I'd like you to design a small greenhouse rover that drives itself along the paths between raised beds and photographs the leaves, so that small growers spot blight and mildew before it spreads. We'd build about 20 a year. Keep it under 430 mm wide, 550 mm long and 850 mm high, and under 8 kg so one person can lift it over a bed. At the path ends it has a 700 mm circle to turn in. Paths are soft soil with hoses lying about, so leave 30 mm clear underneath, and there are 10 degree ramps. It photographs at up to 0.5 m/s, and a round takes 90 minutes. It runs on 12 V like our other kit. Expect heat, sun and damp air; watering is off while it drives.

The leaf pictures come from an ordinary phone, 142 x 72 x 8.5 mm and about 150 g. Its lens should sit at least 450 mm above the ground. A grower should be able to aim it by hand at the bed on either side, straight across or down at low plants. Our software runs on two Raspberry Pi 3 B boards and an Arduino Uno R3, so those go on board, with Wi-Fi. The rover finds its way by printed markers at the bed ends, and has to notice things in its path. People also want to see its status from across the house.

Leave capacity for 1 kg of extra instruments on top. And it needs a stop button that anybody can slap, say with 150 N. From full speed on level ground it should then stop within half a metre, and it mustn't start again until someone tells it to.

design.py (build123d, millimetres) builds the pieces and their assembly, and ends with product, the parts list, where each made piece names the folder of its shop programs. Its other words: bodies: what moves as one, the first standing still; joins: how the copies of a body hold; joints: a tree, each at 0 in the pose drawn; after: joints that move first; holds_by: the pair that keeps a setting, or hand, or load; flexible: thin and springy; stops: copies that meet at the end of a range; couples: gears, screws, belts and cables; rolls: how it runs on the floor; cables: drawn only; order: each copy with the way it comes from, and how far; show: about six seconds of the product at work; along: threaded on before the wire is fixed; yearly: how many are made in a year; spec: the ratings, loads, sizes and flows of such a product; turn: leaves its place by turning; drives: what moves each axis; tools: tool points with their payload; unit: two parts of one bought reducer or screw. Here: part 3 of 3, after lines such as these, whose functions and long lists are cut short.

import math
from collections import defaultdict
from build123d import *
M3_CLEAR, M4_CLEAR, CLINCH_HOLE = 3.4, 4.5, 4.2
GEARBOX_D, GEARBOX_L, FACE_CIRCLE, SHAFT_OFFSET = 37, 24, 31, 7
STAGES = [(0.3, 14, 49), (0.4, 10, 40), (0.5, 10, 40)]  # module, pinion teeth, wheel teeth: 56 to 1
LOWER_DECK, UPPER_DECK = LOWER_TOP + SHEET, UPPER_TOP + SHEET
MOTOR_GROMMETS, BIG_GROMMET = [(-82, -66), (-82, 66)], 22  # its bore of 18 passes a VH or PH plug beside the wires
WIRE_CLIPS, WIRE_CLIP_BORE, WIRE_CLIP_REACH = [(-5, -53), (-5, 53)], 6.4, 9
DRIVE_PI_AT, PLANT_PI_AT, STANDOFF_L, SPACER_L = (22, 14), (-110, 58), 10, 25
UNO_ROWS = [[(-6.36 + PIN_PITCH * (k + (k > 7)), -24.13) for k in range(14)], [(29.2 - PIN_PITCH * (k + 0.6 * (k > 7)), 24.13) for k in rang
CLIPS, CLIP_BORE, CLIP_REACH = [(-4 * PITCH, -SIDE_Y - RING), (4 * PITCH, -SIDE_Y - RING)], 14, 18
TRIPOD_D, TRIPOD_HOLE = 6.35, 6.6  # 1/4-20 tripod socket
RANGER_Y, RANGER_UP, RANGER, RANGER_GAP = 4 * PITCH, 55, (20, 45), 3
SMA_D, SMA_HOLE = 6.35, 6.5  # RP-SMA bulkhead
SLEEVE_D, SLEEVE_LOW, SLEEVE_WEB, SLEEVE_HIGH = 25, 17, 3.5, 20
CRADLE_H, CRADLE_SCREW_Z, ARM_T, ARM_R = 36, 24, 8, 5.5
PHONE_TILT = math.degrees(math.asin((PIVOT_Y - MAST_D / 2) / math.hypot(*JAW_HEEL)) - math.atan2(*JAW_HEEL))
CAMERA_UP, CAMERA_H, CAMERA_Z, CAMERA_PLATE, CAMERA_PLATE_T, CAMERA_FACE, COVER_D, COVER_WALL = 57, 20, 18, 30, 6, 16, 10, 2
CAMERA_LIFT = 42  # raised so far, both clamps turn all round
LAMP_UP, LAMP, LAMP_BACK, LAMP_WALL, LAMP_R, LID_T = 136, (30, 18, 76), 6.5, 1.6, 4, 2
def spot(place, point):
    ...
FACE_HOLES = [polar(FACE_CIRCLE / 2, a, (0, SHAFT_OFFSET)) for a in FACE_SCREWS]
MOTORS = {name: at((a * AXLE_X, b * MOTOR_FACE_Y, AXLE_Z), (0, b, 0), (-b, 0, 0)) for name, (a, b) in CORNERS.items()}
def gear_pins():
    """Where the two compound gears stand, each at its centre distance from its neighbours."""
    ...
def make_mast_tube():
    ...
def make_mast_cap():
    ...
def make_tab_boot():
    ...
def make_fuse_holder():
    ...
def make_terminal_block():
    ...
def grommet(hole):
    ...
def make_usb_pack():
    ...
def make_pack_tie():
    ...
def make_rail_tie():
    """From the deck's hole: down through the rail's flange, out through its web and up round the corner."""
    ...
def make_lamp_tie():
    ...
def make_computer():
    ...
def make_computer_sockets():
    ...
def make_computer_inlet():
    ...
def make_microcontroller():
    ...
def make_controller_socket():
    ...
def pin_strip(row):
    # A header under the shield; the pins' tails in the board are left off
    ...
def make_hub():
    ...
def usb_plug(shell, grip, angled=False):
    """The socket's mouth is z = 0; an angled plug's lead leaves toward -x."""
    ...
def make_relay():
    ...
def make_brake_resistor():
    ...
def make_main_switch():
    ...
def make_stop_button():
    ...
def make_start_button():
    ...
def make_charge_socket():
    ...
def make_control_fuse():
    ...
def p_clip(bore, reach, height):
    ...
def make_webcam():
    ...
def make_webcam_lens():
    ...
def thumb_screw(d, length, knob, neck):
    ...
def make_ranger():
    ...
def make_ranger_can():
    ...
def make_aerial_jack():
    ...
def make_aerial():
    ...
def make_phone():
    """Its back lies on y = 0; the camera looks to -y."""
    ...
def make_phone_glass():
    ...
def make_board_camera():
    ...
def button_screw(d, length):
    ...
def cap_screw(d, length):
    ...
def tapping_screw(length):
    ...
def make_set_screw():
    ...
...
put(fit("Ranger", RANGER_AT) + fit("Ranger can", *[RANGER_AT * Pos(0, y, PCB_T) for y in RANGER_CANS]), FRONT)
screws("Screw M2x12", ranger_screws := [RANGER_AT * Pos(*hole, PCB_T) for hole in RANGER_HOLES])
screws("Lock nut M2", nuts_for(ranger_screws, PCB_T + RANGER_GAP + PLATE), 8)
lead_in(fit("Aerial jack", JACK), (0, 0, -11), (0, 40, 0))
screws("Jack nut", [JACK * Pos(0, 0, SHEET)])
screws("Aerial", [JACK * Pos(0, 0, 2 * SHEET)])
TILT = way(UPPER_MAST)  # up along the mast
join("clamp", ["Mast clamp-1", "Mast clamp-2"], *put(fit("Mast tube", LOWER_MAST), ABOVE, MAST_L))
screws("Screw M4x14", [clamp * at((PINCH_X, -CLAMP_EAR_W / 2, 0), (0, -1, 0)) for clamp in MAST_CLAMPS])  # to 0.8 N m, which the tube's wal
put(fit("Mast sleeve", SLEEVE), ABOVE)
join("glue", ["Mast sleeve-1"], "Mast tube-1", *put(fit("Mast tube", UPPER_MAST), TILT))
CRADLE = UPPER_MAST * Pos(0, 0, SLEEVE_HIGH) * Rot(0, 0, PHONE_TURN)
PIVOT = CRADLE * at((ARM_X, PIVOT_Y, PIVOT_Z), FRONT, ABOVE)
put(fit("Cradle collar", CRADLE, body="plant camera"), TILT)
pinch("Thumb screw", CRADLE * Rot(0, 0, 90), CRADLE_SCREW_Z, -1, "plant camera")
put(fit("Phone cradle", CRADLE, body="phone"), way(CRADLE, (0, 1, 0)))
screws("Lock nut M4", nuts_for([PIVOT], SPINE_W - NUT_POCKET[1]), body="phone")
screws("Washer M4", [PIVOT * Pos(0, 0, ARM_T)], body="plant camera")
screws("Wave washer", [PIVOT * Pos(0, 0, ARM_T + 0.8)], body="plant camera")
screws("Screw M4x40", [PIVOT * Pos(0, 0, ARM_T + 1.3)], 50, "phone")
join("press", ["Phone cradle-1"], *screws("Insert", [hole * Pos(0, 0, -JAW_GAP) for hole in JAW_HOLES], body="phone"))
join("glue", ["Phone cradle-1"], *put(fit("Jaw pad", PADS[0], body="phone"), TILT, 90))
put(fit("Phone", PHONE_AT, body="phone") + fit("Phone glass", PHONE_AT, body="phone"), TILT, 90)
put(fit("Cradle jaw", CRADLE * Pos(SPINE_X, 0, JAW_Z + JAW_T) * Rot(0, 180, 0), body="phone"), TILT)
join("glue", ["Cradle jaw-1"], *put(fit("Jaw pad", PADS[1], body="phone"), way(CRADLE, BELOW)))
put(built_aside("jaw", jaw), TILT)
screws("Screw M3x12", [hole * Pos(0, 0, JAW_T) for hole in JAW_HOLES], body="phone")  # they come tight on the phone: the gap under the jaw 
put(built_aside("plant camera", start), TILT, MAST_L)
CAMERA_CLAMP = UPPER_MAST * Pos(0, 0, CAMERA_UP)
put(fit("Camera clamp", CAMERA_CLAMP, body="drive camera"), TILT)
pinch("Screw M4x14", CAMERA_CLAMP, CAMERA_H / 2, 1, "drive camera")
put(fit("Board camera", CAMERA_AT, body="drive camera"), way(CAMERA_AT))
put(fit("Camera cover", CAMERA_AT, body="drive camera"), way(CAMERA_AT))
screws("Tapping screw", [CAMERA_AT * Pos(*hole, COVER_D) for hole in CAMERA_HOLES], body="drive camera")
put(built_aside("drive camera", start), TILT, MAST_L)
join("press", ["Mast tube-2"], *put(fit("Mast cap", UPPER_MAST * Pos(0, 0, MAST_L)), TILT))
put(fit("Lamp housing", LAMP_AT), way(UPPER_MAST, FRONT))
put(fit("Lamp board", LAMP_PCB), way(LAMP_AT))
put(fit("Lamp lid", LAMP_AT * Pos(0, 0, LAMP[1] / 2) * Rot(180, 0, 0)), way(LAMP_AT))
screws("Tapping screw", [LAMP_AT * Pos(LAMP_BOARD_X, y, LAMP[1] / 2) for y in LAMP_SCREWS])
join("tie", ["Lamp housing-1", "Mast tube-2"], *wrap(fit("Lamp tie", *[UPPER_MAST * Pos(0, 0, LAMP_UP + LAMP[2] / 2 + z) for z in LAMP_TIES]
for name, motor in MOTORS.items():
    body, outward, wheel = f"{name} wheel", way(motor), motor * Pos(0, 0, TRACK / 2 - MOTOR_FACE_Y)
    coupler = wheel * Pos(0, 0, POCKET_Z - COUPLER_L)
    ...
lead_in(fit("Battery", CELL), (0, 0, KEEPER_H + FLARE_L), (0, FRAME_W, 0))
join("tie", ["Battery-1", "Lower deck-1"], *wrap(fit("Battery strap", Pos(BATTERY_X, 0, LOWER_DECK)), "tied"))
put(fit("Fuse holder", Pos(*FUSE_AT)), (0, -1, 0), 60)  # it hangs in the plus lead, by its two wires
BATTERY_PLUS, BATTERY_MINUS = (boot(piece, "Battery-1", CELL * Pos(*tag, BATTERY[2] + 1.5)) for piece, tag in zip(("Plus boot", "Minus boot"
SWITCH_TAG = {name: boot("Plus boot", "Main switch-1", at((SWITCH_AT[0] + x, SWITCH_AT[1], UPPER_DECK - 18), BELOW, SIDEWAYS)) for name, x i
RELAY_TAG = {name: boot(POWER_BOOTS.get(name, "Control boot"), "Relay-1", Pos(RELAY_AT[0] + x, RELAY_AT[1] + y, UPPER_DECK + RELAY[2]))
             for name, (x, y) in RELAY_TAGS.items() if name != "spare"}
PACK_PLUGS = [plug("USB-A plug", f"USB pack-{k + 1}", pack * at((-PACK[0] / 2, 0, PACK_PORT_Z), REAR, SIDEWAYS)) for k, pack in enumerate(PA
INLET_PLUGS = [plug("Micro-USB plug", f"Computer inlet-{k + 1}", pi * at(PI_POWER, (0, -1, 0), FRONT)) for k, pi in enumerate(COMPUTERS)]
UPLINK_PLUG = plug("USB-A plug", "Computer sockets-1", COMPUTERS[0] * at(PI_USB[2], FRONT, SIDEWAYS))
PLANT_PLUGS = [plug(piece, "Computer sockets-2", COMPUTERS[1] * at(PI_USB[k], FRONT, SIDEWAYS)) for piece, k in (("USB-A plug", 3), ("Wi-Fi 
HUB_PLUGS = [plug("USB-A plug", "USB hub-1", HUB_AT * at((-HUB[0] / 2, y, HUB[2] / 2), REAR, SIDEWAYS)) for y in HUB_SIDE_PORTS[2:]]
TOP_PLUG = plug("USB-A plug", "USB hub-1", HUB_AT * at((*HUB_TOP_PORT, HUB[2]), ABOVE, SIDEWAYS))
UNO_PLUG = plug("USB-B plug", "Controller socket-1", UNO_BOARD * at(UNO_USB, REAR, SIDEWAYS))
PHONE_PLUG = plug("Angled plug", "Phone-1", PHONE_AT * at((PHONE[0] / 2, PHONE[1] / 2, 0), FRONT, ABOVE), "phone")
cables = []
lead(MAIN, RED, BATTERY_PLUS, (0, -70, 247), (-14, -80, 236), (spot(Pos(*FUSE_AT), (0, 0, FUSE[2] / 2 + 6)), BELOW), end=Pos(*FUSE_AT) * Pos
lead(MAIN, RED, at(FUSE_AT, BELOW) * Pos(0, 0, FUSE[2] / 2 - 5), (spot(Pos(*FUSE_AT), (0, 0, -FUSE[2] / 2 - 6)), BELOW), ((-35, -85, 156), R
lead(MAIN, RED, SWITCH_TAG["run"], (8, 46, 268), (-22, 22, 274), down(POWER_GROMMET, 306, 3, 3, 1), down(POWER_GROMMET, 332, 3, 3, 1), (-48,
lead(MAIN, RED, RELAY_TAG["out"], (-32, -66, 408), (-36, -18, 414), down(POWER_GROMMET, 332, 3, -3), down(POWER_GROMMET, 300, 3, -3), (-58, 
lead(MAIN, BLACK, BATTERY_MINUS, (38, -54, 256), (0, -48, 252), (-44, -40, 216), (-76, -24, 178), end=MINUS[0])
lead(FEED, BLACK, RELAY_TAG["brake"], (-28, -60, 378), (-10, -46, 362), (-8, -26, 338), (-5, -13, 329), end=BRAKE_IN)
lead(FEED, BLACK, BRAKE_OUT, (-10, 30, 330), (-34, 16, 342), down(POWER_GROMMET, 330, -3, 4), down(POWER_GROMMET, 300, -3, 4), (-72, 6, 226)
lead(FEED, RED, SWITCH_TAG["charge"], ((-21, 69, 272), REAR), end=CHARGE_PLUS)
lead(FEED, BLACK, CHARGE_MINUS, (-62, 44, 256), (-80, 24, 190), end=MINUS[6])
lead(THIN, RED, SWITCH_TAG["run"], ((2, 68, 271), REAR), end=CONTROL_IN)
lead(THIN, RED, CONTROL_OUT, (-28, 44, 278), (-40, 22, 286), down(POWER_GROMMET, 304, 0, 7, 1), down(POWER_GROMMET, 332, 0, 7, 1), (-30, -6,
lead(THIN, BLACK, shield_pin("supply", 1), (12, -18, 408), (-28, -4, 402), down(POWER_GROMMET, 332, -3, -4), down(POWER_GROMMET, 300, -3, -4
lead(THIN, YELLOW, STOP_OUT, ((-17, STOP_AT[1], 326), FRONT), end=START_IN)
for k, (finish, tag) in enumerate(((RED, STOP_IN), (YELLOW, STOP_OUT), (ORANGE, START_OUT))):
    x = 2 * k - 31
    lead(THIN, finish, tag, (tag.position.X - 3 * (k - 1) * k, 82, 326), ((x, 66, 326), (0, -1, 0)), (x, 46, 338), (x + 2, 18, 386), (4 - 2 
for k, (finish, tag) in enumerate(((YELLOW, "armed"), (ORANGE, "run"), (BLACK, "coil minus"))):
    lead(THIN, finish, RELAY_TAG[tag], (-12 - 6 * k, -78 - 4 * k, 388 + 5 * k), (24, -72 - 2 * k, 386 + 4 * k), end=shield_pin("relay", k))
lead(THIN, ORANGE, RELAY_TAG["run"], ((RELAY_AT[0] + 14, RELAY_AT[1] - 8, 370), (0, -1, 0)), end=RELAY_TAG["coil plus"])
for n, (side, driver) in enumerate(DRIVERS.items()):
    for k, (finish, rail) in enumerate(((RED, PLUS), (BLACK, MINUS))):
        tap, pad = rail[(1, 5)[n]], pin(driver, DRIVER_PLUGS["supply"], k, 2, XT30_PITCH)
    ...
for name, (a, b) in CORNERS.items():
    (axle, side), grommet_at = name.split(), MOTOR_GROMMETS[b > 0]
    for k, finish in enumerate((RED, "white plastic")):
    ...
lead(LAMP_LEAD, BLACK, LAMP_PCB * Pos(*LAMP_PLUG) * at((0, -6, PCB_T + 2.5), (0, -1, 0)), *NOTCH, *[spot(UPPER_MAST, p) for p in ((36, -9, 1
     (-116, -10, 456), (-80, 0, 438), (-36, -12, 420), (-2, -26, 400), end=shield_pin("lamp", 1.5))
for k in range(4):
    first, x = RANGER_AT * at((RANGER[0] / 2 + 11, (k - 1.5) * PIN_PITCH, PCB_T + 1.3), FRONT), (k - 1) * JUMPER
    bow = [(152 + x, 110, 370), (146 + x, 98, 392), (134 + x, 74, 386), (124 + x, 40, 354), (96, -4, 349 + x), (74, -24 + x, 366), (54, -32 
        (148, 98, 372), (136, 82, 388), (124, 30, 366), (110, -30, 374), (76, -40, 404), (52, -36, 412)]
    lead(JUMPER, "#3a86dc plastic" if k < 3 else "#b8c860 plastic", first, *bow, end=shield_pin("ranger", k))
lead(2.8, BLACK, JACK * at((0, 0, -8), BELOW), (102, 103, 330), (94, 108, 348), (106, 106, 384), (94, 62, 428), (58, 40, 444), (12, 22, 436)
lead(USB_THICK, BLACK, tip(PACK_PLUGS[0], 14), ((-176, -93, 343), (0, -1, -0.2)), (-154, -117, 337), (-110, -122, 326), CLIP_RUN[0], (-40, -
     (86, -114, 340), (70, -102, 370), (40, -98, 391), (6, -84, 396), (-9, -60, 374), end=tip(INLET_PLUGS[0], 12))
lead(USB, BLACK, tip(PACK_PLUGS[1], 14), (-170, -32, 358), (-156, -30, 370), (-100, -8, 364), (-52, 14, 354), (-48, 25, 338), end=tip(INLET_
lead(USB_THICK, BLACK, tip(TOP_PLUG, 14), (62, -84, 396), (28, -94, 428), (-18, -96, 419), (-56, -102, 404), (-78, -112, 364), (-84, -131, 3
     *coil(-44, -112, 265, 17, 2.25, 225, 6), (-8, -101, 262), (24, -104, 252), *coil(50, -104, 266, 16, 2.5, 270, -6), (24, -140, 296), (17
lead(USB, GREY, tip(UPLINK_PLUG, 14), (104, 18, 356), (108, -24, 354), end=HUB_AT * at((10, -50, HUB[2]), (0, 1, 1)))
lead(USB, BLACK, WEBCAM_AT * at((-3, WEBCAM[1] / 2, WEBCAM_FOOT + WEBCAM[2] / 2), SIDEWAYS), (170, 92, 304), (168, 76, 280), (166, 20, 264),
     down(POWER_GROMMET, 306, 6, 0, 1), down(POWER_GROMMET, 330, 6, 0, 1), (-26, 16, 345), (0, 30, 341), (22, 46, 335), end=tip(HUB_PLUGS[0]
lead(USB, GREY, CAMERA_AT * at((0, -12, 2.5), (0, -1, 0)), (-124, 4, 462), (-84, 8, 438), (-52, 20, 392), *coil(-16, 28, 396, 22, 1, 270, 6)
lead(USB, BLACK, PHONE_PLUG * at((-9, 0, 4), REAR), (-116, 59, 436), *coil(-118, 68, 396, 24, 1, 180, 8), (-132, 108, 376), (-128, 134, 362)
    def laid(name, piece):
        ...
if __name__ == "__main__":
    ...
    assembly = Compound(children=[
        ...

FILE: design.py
        *laid("Plus boot", make_tab_boot()),  # Plus boot
        *laid("Minus boot", make_tab_boot()),  # Minus boot
        *laid("Control boot", make_tab_boot()),  # Control boot
        *laid("Fuse holder", make_fuse_holder()),  # Fuse holder
        *laid("Terminal block", make_terminal_block()),  # Terminal block
        *laid("Large grommet", grommet(BIG_GROMMET)),  # Large grommet
        *laid("Main switch", make_main_switch()),  # Main switch
        *laid("Stop button", make_stop_button()),  # Stop button
        *laid("Stop button nut", nut(16, 19, 4)),  # Stop button nut
        *laid("Start button", make_start_button()),  # Start button
        *laid("Start button nut", nut(12, 14, 3)),  # Start button nut
        *laid("Charge socket", make_charge_socket()),  # Charge socket
        *laid("Charge socket nut", nut(16, 19, 4)),  # Charge socket nut
        *laid("Control fuse", make_control_fuse()),  # Control fuse
        *laid("Control fuse nut", nut(12, 14, 3)),  # Control fuse nut
        *laid("Relay", make_relay()),  # Relay
        *laid("Brake resistor", make_brake_resistor()),  # Brake resistor
        *laid("USB hub", make_hub()),  # USB hub
        *laid("USB pack", make_usb_pack()),  # USB pack
        *laid("Pack tie", make_pack_tie()),  # Pack tie
        *laid("Rail tie", make_rail_tie()),  # Rail tie
        *laid("Cable clip", p_clip(CLIP_BORE, CLIP_REACH, 1)),  # Cable clip
        *laid("Wire clip", p_clip(WIRE_CLIP_BORE, WIRE_CLIP_REACH, WIRE_CLIP_BORE / 2 + 1)),  # Wire clip
        *laid("Computer", make_computer()),  # Computer
        *laid("Computer sockets", make_computer_sockets()),  # Computer sockets
        *laid("Computer inlet", make_computer_inlet()),  # Computer inlet
        *laid("Microcontroller", make_microcontroller()),  # Microcontroller
        *laid("Controller socket", make_controller_socket()),  # Controller socket
        *laid("Power header", pin_strip(UNO_ROWS[0])),  # Power header
        *laid("Signal header", pin_strip(UNO_ROWS[1])),  # Signal header
        *laid("USB-A plug", usb_plug((12, 4.5, 8.8), (15, 7, 14))),  # USB-A plug
        *laid("Wi-Fi adapter", usb_plug((12, 4.5, 8.8), (16, 8, 14))),  # Wi-Fi adapter
        *laid("USB-B plug", usb_plug((8, 7.3, 7.8), (11, 10, 12))),  # USB-B plug
        *laid("Micro-USB plug", usb_plug((6.8, 1.8, 4.8), (10, 6.5, 12))),  # Micro-USB plug
        *laid("Angled plug", usb_plug((6.8, 1.8, 4.8), (10, 6.5, 8), angled=True)),  # Angled plug
        *laid("Webcam", make_webcam()),  # Webcam
        *laid("Webcam lens", make_webcam_lens()),  # Webcam lens
        *laid("Tripod screw", thumb_screw(TRIPOD_D, 8, 26, 3)),  # Tripod screw
        *laid("Ranger", make_ranger()),  # Ranger
        *laid("Ranger can", make_ranger_can()),  # Ranger can
        *laid("Ranger spacer", sleeve(2.2, 4, RANGER_GAP)),  # Ranger spacer
        *laid("Aerial jack", make_aerial_jack()),  # Aerial jack
        *laid("Jack nut", nut(SMA_D, 8, 2)),  # Jack nut
        *laid("Aerial", make_aerial()),  # Aerial
        *laid("Mast tube", make_mast_tube()),  # Mast tube
        *laid("Mast cap", make_mast_cap()),  # Mast cap
        *laid("Phone", make_phone()),  # Phone
        *laid("Phone glass", make_phone_glass()),  # Phone glass
        *laid("Board camera", make_board_camera()),  # Board camera
        *laid("Lamp tie", make_lamp_tie()),  # Lamp tie
        *laid("Thumb screw", thumb_screw(4, 14, 22, 6.5)),  # Thumb screw
        *laid("Spacer", make_spacer()),  # Spacer
        *laid("Standoff M2.5", sleeve(2.5, CLINCH_HOLE, STANDOFF_L)),  # Standoff M2.5
        *laid("Standoff M3", sleeve(3, CLINCH_HOLE, STANDOFF_L)),  # Standoff M3
        *laid("Insert", make_insert()),  # Insert
        *laid("Screw M3x6", button_screw(3, 6)),  # Screw M3x6
        *laid("Screw M3x8", button_screw(3, 8)),  # Screw M3x8
        *laid("Screw M3x10", button_screw(3, 10)),  # Screw M3x10
        *laid("Screw M3x12", button_screw(3, 12)),  # Screw M3x12
        *laid("Screw M2.5x8", button_screw(2.5, 8)),  # Screw M2.5x8
        *laid("Screw M2x12", cap_screw(2, 12)),  # Screw M2x12
        *laid("Screw M4x14", cap_screw(4, 14)),  # Screw M4x14
        *laid("Screw M4x40", cap_screw(4, 40)),  # Screw M4x40
        *laid("Set screw", make_set_screw()),  # Set screw
        *laid("Tapping screw", tapping_screw(16)),  # Tapping screw
        *laid("Lock nut", nut(3, 5.5, 2.4, 1.6)),  # Lock nut
        *laid("Lock nut M2", nut(2, 4, 1.6, 0.6)),  # Lock nut M2
        *laid("Lock nut M4", nut(4, 7, 3.2, 1.8)),  # Lock nut M4
        *laid("Nut M4", nut(4, 7, 3.2)),  # Nut M4
        *laid("Washer M4", sleeve(4.3, 9, 0.8)),  # Washer M4
        *laid("Wave washer", sleeve(4.3, 9, 0.5)),  # Wave washer
    ])


def made(folder, material, finish):
    return {"folder": folder, "material": material, "finish": finish}


def unit(name, finish, material, grams, *threads):
    return {"bought": name, "finish": finish, "material": material, "grams": grams, **({"threads": threads} if threads else {})}


def thread(male, d, pitch, start, end):
    return {"male": male, "d": d, "pitch": pitch, "from": start, "to": end}


def standard(name):
    return {"bought": name, "finish": "stainless steel"}


ALLOY, BRIGHT = "aluminium 5052-H32", "aluminium"
MOTOR = "DC motor 12 V 5.5 A stall with 37 mm steel spur gearbox 56:1, 171 rpm, 0.65 N m rated, 2.6 N m stalled"
PI_NAME, UNO_NAME = "single-board computer Raspberry Pi 3 B, 5 V 4 W", "microcontroller board Arduino Uno R3"
WEBCAM_NAME, RANGER_NAME, PHONE_NAME = "USB webcam 1080p 5 V 1 W", "ultrasonic ranger HC-SR04 5 V", "smartphone 142 x 72 x 8.5, 12 MP plant camera"
GEAR_BODIES = ("rotor", "first gear", "second gear", "wheel")
GEAR_AXES = [(0, SHAFT_OFFSET), *gear_pins(), (0, 0)]

product = {
    "name": "Greenhouse plant-monitoring rover",
    "yearly": 20,
    "pieces": {
        "Rail": made("rail", ALLOY, BRIGHT),
        "Corner bracket": made("corner_bracket", ALLOY, BRIGHT),
        "Lower deck": made("lower_deck", ALLOY, BRIGHT),
        "Upper deck": made("upper_deck", ALLOY, BRIGHT),
        "Post": made("post", ALLOY, BRIGHT),
        "Motor bracket": made("motor_bracket", ALLOY, BRIGHT),
        "Battery bracket": made("battery_bracket", ALLOY, BRIGHT),
        "Battery pad": made("battery_pad", "rubber EPDM", "black rubber"),
        "Tyre insert": made("tyre_insert", "foam", "dark grey foam"),
        "Rim": made("rim", "aluminium 6061-T6", BRIGHT),
        "Coupler": made("coupler", "brass C360", "brass"),
        "Driver board": made("driver_board", "FR4", "#b8202a plastic"),
        "Shield": made("shield", "FR4", "#b8202a plastic"),
        "Lamp board": made("lamp_board", "FR4", "white plastic"),
        "Pack tray": made("pack_tray", "ASA", "black plastic"),
        "Case base": made("case_base", "acrylic", "#2f7fd0 plastic"),
        "Case top": made("case_top", "acrylic", "#2f7fd0 plastic"),
        "Webcam bracket": made("webcam_bracket", ALLOY, "black paint"),
        "Ranger plate": made("ranger_plate", ALLOY, "#2f6fc0 paint"),
        "Aerial bracket": made("aerial_bracket", ALLOY, "black paint"),
        "Stop bracket": made("stop_bracket", ALLOY, BRIGHT),

        "Mast clamp": made("mast_clamp", "aluminium 6061-T6", BRIGHT),
        "Mast sleeve": made("mast_sleeve", "aluminium 6061-T6", BRIGHT),
        "Cradle collar": made("cradle_collar", "ASA", "black plastic"),
        "Phone cradle": made("phone_cradle", "ASA", "black plastic"),
        "Cradle jaw": made("cradle_jaw", "ASA", "black plastic"),
        "Jaw pad": made("jaw_pad", "rubber EPDM", "black rubber"),
        "Camera clamp": made("camera_clamp", "ASA", "black plastic"),
        "Camera cover": made("camera_cover", "ASA", "black plastic"),
        "Lamp housing": made("lamp_housing", "ASA", "white plastic"),
        "Lamp lid": made("lamp_lid", "ASA", "white plastic"),
        "Gearbox": unit(MOTOR, "zinc steel", "steel", 55, *[thread(False, 3, 0.5, (*h, 0), (*h, -3.8)) for h in FACE_HOLES]),
        "Output bush": unit(MOTOR, "bronze", "sintered bronze", 2),
        "Output shaft": unit(MOTOR, "steel", "steel", 25),
        "First gear": unit(MOTOR, "steel", "steel", 5),
        "Second gear": unit(MOTOR, "steel", "steel", 7),
        "Motor can": unit(MOTOR, "zinc steel", "steel", 33),
        "Motor magnet": unit(MOTOR, "dark grey paint", "ferrite", 15),
        "Armature": unit(MOTOR, "copper", "steel", 42),
        "Brush cap": unit(MOTOR, "black plastic", "PA6", 4),
        "Tyre": unit("chevron-tread model truck tyre 110 x 54, 1.9 inch (48.3 mm) bead", "black rubber", "rubber NR", 96),
        "Battery": unit("sealed lead-acid battery 12 V 7 Ah, 151 x 65 x 94", "black plastic", "ABS", 2100),
        "Battery strap": {**unit("webbing strap 20 mm with buckle", "black fabric", "nylon fabric", 12), "flexible": True},
        "Plus boot": unit("insulated crimp receptacle 6.3 mm, 24 A, red", "red plastic", "PA6", 1),
        "Minus boot": unit("insulated crimp receptacle 6.3 mm, 24 A, black", "black plastic", "PA6", 1),
        "Control boot": unit("insulated crimp receptacle 6.3 mm for 0.2 to 0.5 mm2", "red plastic", "PA6", 1),
        "Fuse holder": unit("inline blade fuse holder with fuse 10 A", "#d8283a plastic", "PVC", 12),
        "Terminal block": unit("push-in terminal block, 2 poles of 7 ways, 32 A", "#e8602a plastic", "PA6", 30),
        "Large grommet": unit("rubber grommet 22 x 18", "black rubber", "rubber EPDM", 2),
        "Main switch": unit("snap-in rocker switch 12 V 16 A, single-pole changeover, centre off", "black plastic", "PA6", 12),
        "Stop button": unit("latching emergency stop button 16 mm, 5 A, normally closed", "red plastic", "PA6", 16, thread(True, 16, 1, (0, 0, 0), (0, 0, -12))),
        "Stop button nut": unit("panel nut M16 x 1", "black plastic", "PA6", 1, thread(False, 16, 1, (0, 0, 0), (0, 0, 4))),
        "Start button": unit("push button 12 mm, 2 A, normally open", "#2f9a48 plastic", "PA6", 4, thread(True, 12, 1, (0, 0, 0), (0, 0, -10))),
        "Start button nut": unit("panel nut M12 x 1", "black plastic", "PA6", 0.5, thread(False, 12, 1, (0, 0, 0), (0, 0, 3))),
        "Charge socket": unit("keyed panel socket 16 mm, 2 shrouded female poles, 10 A", "nickel", "zinc", 10, thread(True, 16, 1, (0, 0, 0), (0, 0, -10))),
        "Charge socket nut": unit("panel nut M16 x 1", "black plastic", "PA6", 1, thread(False, 16, 1, (0, 0, 0), (0, 0, 4))),
        "Control fuse": unit("panel fuse holder with fuse 5 x 20, 1 A", "black plastic", "PA6", 6, thread(True, 12, 1, (0, 0, 0), (0, 0, -10))),
        "Control fuse nut": unit("panel nut M12 x 1", "black plastic", "PA6", 0.5, thread(False, 12, 1, (0, 0, 0), (0, 0, 3))),
        "Relay": unit("flange-mount power relay, coil 12 V 0.1 A, two changeover contacts 16 A", "#3a86dc plastic", "PBT-GF30", 30),
        "Brake resistor": unit("aluminium-clad resistor 2.2 ohm 25 W", BRIGHT, "aluminium", 14),
        "USB hub": unit("USB hub 5 ports 5 V with mounting ears", "#1c1c1e plastic", "ABS", 110),
        "USB pack": unit("USB power pack 5 V 2.4 A 5200 mAh with switch, protection and thermistor", "white plastic", "PC-ABS", 125),
        "Pack tie": unit("releasable cable tie 4.8 x 300", "white plastic", "PA6", 2),
        "Rail tie": unit("cable tie 4.8 x 120", "white plastic", "PA6", 0.5),
        "Cable clip": unit("nylon P-clip 14", "white plastic", "PA6", 1),
        "Wire clip": unit("nylon P-clip 6.4", "black plastic", "PA6", 0.5),
        "Computer": unit(PI_NAME, "#1f5a34 plastic", "FR4", 26),
        "Computer sockets": unit(PI_NAME, "nickel", "steel", 18),
        "Computer inlet": unit(PI_NAME, "nickel", "steel", 0.5),
        "Microcontroller": unit(UNO_NAME, "#14788a plastic", "FR4", 22),
        "Controller socket": unit(UNO_NAME, "nickel", "steel", 3),
        "Power header": unit("pin header 2.54, 14 ways", "black plastic", "PBT-GF30", 1),
        "Signal header": unit("pin header 2.54, 18 ways", "black plastic", "PBT-GF30", 1),
        "USB-A plug": unit("USB-A plug of a moulded lead", "black plastic", "PVC", 4),
        "Wi-Fi adapter": unit("USB Wi-Fi adapter 5 V 1 W with RP-SMA pigtail", "black plastic", "ABS", 5),
        "USB-B plug": unit("USB-B plug of a moulded lead", "black plastic", "PVC", 5),
        "Micro-USB plug": unit("micro-USB plug of a moulded lead", "black plastic", "PVC", 2),
        "Angled plug": unit("angled micro-USB plug of a moulded lead", "black plastic", "PVC", 2),
        "Webcam": unit(WEBCAM_NAME, "black plastic", "ABS", 95, thread(False, TRIPOD_D, 1.27, (0, 0, 0), (0, 0, 7))),
        "Webcam lens": unit(WEBCAM_NAME, "#28384c glass", "glass", 1),
        "Tripod screw": unit("tripod thumb screw 1/4-20 x 8", "black plastic", "steel", 8, thread(True, TRIPOD_D, 1.27, (0, 0, 0), (0, 0, -8))),
        "Ranger": unit(RANGER_NAME, "#2f6fc0 plastic", "FR4", 5),
        "Ranger can": unit(RANGER_NAME, BRIGHT, "aluminium", 2),
        "Ranger spacer": unit("nylon spacer 2.2 x 4 x 3", "white plastic", "PA6", 0.1),
        "Aerial jack": unit("RP-SMA bulkhead jack of a Wi-Fi adapter's pigtail", "brass", "brass", 4, thread(True, SMA_D, 0.706, (0, 0, 0), (0, 0, 10))),
        "Jack nut": unit("SMA panel nut 1/4-36", "brass", "brass", 0.5, thread(False, SMA_D, 0.706, (0, 0, 0), (0, 0, 2))),
        "Aerial": unit("Wi-Fi aerial 2.4 GHz, RP-SMA", "#262626 plastic", "ABS", 12, thread(False, SMA_D, 0.706, (0, 0, 0), (0, 0, 7))),
        "Mast tube": unit("roll-wrapped carbon fibre tube 16 x 14, cut to 340", "#34363a plastic", "carbon fibre", 25),
        "Mast cap": unit("ribbed end plug for tube 16 x 1", "#34363a plastic", "LDPE", 1),
        "Phone": unit(PHONE_NAME, "#78827e paint", "aluminium", 130),
        "Phone glass": unit(PHONE_NAME, "#141416 plastic", "glass", 17),
        "Board camera": unit("USB board camera 25 x 24, 5 V 1 W", "black plastic", "FR4", 4),
        "Lamp tie": unit("cable tie 4.8 x 120", "#34363a plastic", "PA6", 0.5),
        "Thumb screw": unit("thumb screw M4 x 14", "black plastic", "steel", 6, thread(True, 4, 0.7, (0, 0, 0), (0, 0, -14))),
        "Spacer": unit("hexagon spacer M2.5 x 25, male-female", "brass", "brass", 3, thread(True, 2.5, 0.45, (0, 0, 0), (0, 0, -6)), thread(False, 2.5, 0.45, (0, 0, SPACER_L), (0, 0, SPACER_L - 8))),
        "Standoff M2.5": standard("STANDOFF M2.5x10"),
        "Standoff M3": standard("STANDOFF M3x10"),
        "Insert": {"bought": "INSERT M3x5"},
        "Screw M3x6": standard("ISO7380 M3x6"),
        "Screw M3x8": standard("ISO7380 M3x8"),
        "Screw M3x10": standard("ISO7380 M3x10"),
        "Screw M3x12": standard("ISO7380 M3x12"),
        "Screw M2.5x8": standard("ISO7380 M2.5x8"),
        "Screw M2x12": standard("ISO4762 M2x12"),
        "Screw M4x14": standard("ISO4762 M4x14"),
        "Screw M4x40": standard("ISO4762 M4x40"),
        "Set screw": standard("ISO4026 M3x4"),
        "Tapping screw": standard("TAPPING 2.2x16"),
        "Lock nut": standard("ISO10511 M3"),
        "Lock nut M2": standard("ISO10511 M2"),
        "Lock nut M4": standard("ISO10511 M4"),
        "Nut M4": standard("ISO4032 M4"),
        "Washer M4": standard("ISO7089 M4"),
        "Wave washer": standard("DIN137 M4"),
    },
    "bodies": {"frame": ["Rail-1"], **bodies},
    "joins": joins,
    "joints": [
        *[{"name": f"{name} {part}", "type": "hinge", "on": "frame", "moves": f"{name} {part}", "at": spot(motor, (*axis, 0)), "axis": [0, 1, 0]}
          for name, motor in MOTORS.items() for part, axis in zip(GEAR_BODIES, GEAR_AXES)],
        {"name": "drive camera", "type": "turn-slide", "on": "frame", "moves": "drive camera", "at": spot(CAMERA_CLAMP, (0, 0, 0)), "axis": TILT,
         "range": {"slide": [SLEEVE_HIGH + CRADLE_H - CAMERA_UP, LAMP_UP - CAMERA_UP - 2 * CAMERA_Z], "turn": [-180, 180]}, "after": {"drive camera.slide": CAMERA_LIFT},
         "holds_by": ["Camera clamp-1", "Mast tube-2"]},
        {"name": "plant camera", "type": "turn-slide", "on": "frame", "moves": "plant camera", "at": spot(CRADLE, (0, 0, 0)), "axis": TILT,
         "range": {"slide": [0, CAMERA_UP + CAMERA_LIFT - SLEEVE_HIGH - CRADLE_H], "turn": [-180, 180]}, "after": {"drive camera.slide": CAMERA_LIFT},
         "holds_by": ["Cradle collar-1", "Mast tube-2"]},
        {"name": "phone tilt", "type": "hinge", "on": "plant camera", "moves": "phone", "at": spot(PIVOT, (0, 0, 0)), "axis": way(PIVOT), "range": [0, PHONE_TILT],
         "holds_by": ["Phone cradle-1", "Cradle collar-1"]},
    ],
    "stops": [{"joint": "phone tilt", "at": 0, "between": ["Phone cradle-1", "Cradle collar-1"]}, {"joint": "phone tilt", "at": PHONE_TILT, "between": ["Cradle jaw-1", "Mast tube-2"]}],
    "couples": [{"follows": f"{name} {GEAR_BODIES[k]}", "drive": f"{name} {GEAR_BODIES[k + 1]}", "ratio": -wheel / pinion, "between": GEARMOTOR[name][k:k + 2], "unit": True}
                for name in MOTORS for k, (_, pinion, wheel) in reversed(list(enumerate(STAGES)))],
    "drives": [{"joint": f"{name} wheel", "by": [GEARMOTOR[name][4], GEARMOTOR[name][3]], "rated": 0.65, "peak": 1.0, "speed": 1026, "brake": False} for name in MOTORS],
    "rolls": {"along": [1, 0, 0], "wheels": [[f"{name} wheel", f"Tyre-{k + 1}"] for k, name in enumerate(MOTORS)]},
    "tools": [{"on": "Upper deck-1", "at": [0, 0, UPPER_DECK], "payload_kg": 1}],
    # 12 V drive rail: lead-acid battery, 10 A fuse, main switch, relay and terminal block in 2.5 mm2, then 1.25 mm2 on a keyed 15 A XT30 plug to each driver board; 2.5 A cruising.
    #   A board has two bridges, one for each motor of its side (0.75 mm2, 10 A JST VH plugs). Each bridge holds its motor to 2.2 A, which is 1.0 N m, and trips on a short or on heat:
    #   8.8 A in all. It reports that current to the Uno (A0 to A3), which drops the relay if one stays at the limit for 2 s. There are no encoders.
    #   Uno pins 9, 10 pulse the left board and 5, 6 the right, by six wires each. Speed is ramped at 1 m/s2, to 0.5 m/s at most.
    # 12 V control rail: from the main switch through a 1 A fuse, in 0.22 mm2, to the shield and its diode; with the battery reversed the relay can't close.
    #   Stop circuit: stop button, then the start button beside the relay's own holding contact, then the coil (0.1 A) and a transistor on pin 12.
    #   The stop takes away the bridges' enable (read on A5) and drops the relay, which cuts the drive rail and lays it on the 2.2 ohm brake resistor.
    #   Releasing the stop restarts nothing: only the start button does.
    #   Nothing locks the wheels: the gears hold on about 6 degrees, and on steeper ground the braked rover creeps.
    #   The Uno reads the battery on A4; under 11 V it drops the relay and puts the lamp out (3 x 20 mA, transistors on pins 7, 8 and 11), which leaves 0.2 mA.
    #   It takes 12 V through a blocking diode while the relay holds, and otherwise runs from USB.
    # Charging: the main switch's other way leads from the 10 A fuse to the keyed socket, in 1.25 mm2, for a 2 A lead-acid charger. The rover can't run meanwhile.
    # 5 V from the Uno, 15 mA: the ranger, whose plug is 5 V, trigger (pin 2), echo (pin 4), ground.
    # 5 V 2.4 A from the right USB pack: driving computer, and through its hub the webcam, the board camera and the Uno's serial link. Both packs have their own switch.
    # 5 V 2.4 A from the left USB pack: plant computer, the phone's lead and the Wi-Fi adapter, whose coaxial lead reaches the aerial.
    "cables": cables,
    "order": order,
    # The cameras are set by hand. The phone tilts down to low plants, and swings round behind the mast to the other bed while the drive camera keeps its aim.
    "show": [{"move": {"roll": 350}, "seconds": 1.5}, {"light": True, "move": {"phone tilt": 30}, "seconds": 0.8}, {"move": {"phone tilt": 0}, "seconds": 0.4},
             {"move": {"plant camera.turn": 165}, "seconds": 1.2}, {"move": {"roll": 0}, "seconds": 1.5}, {"move": {"drive camera.slide": 30}, "seconds": 0.6}],
    "spec": {"grams": 7000, "volts": 12, "loads": [{"on": "Stop button-1", "newtons": 150, "way": BELOW}]},
}
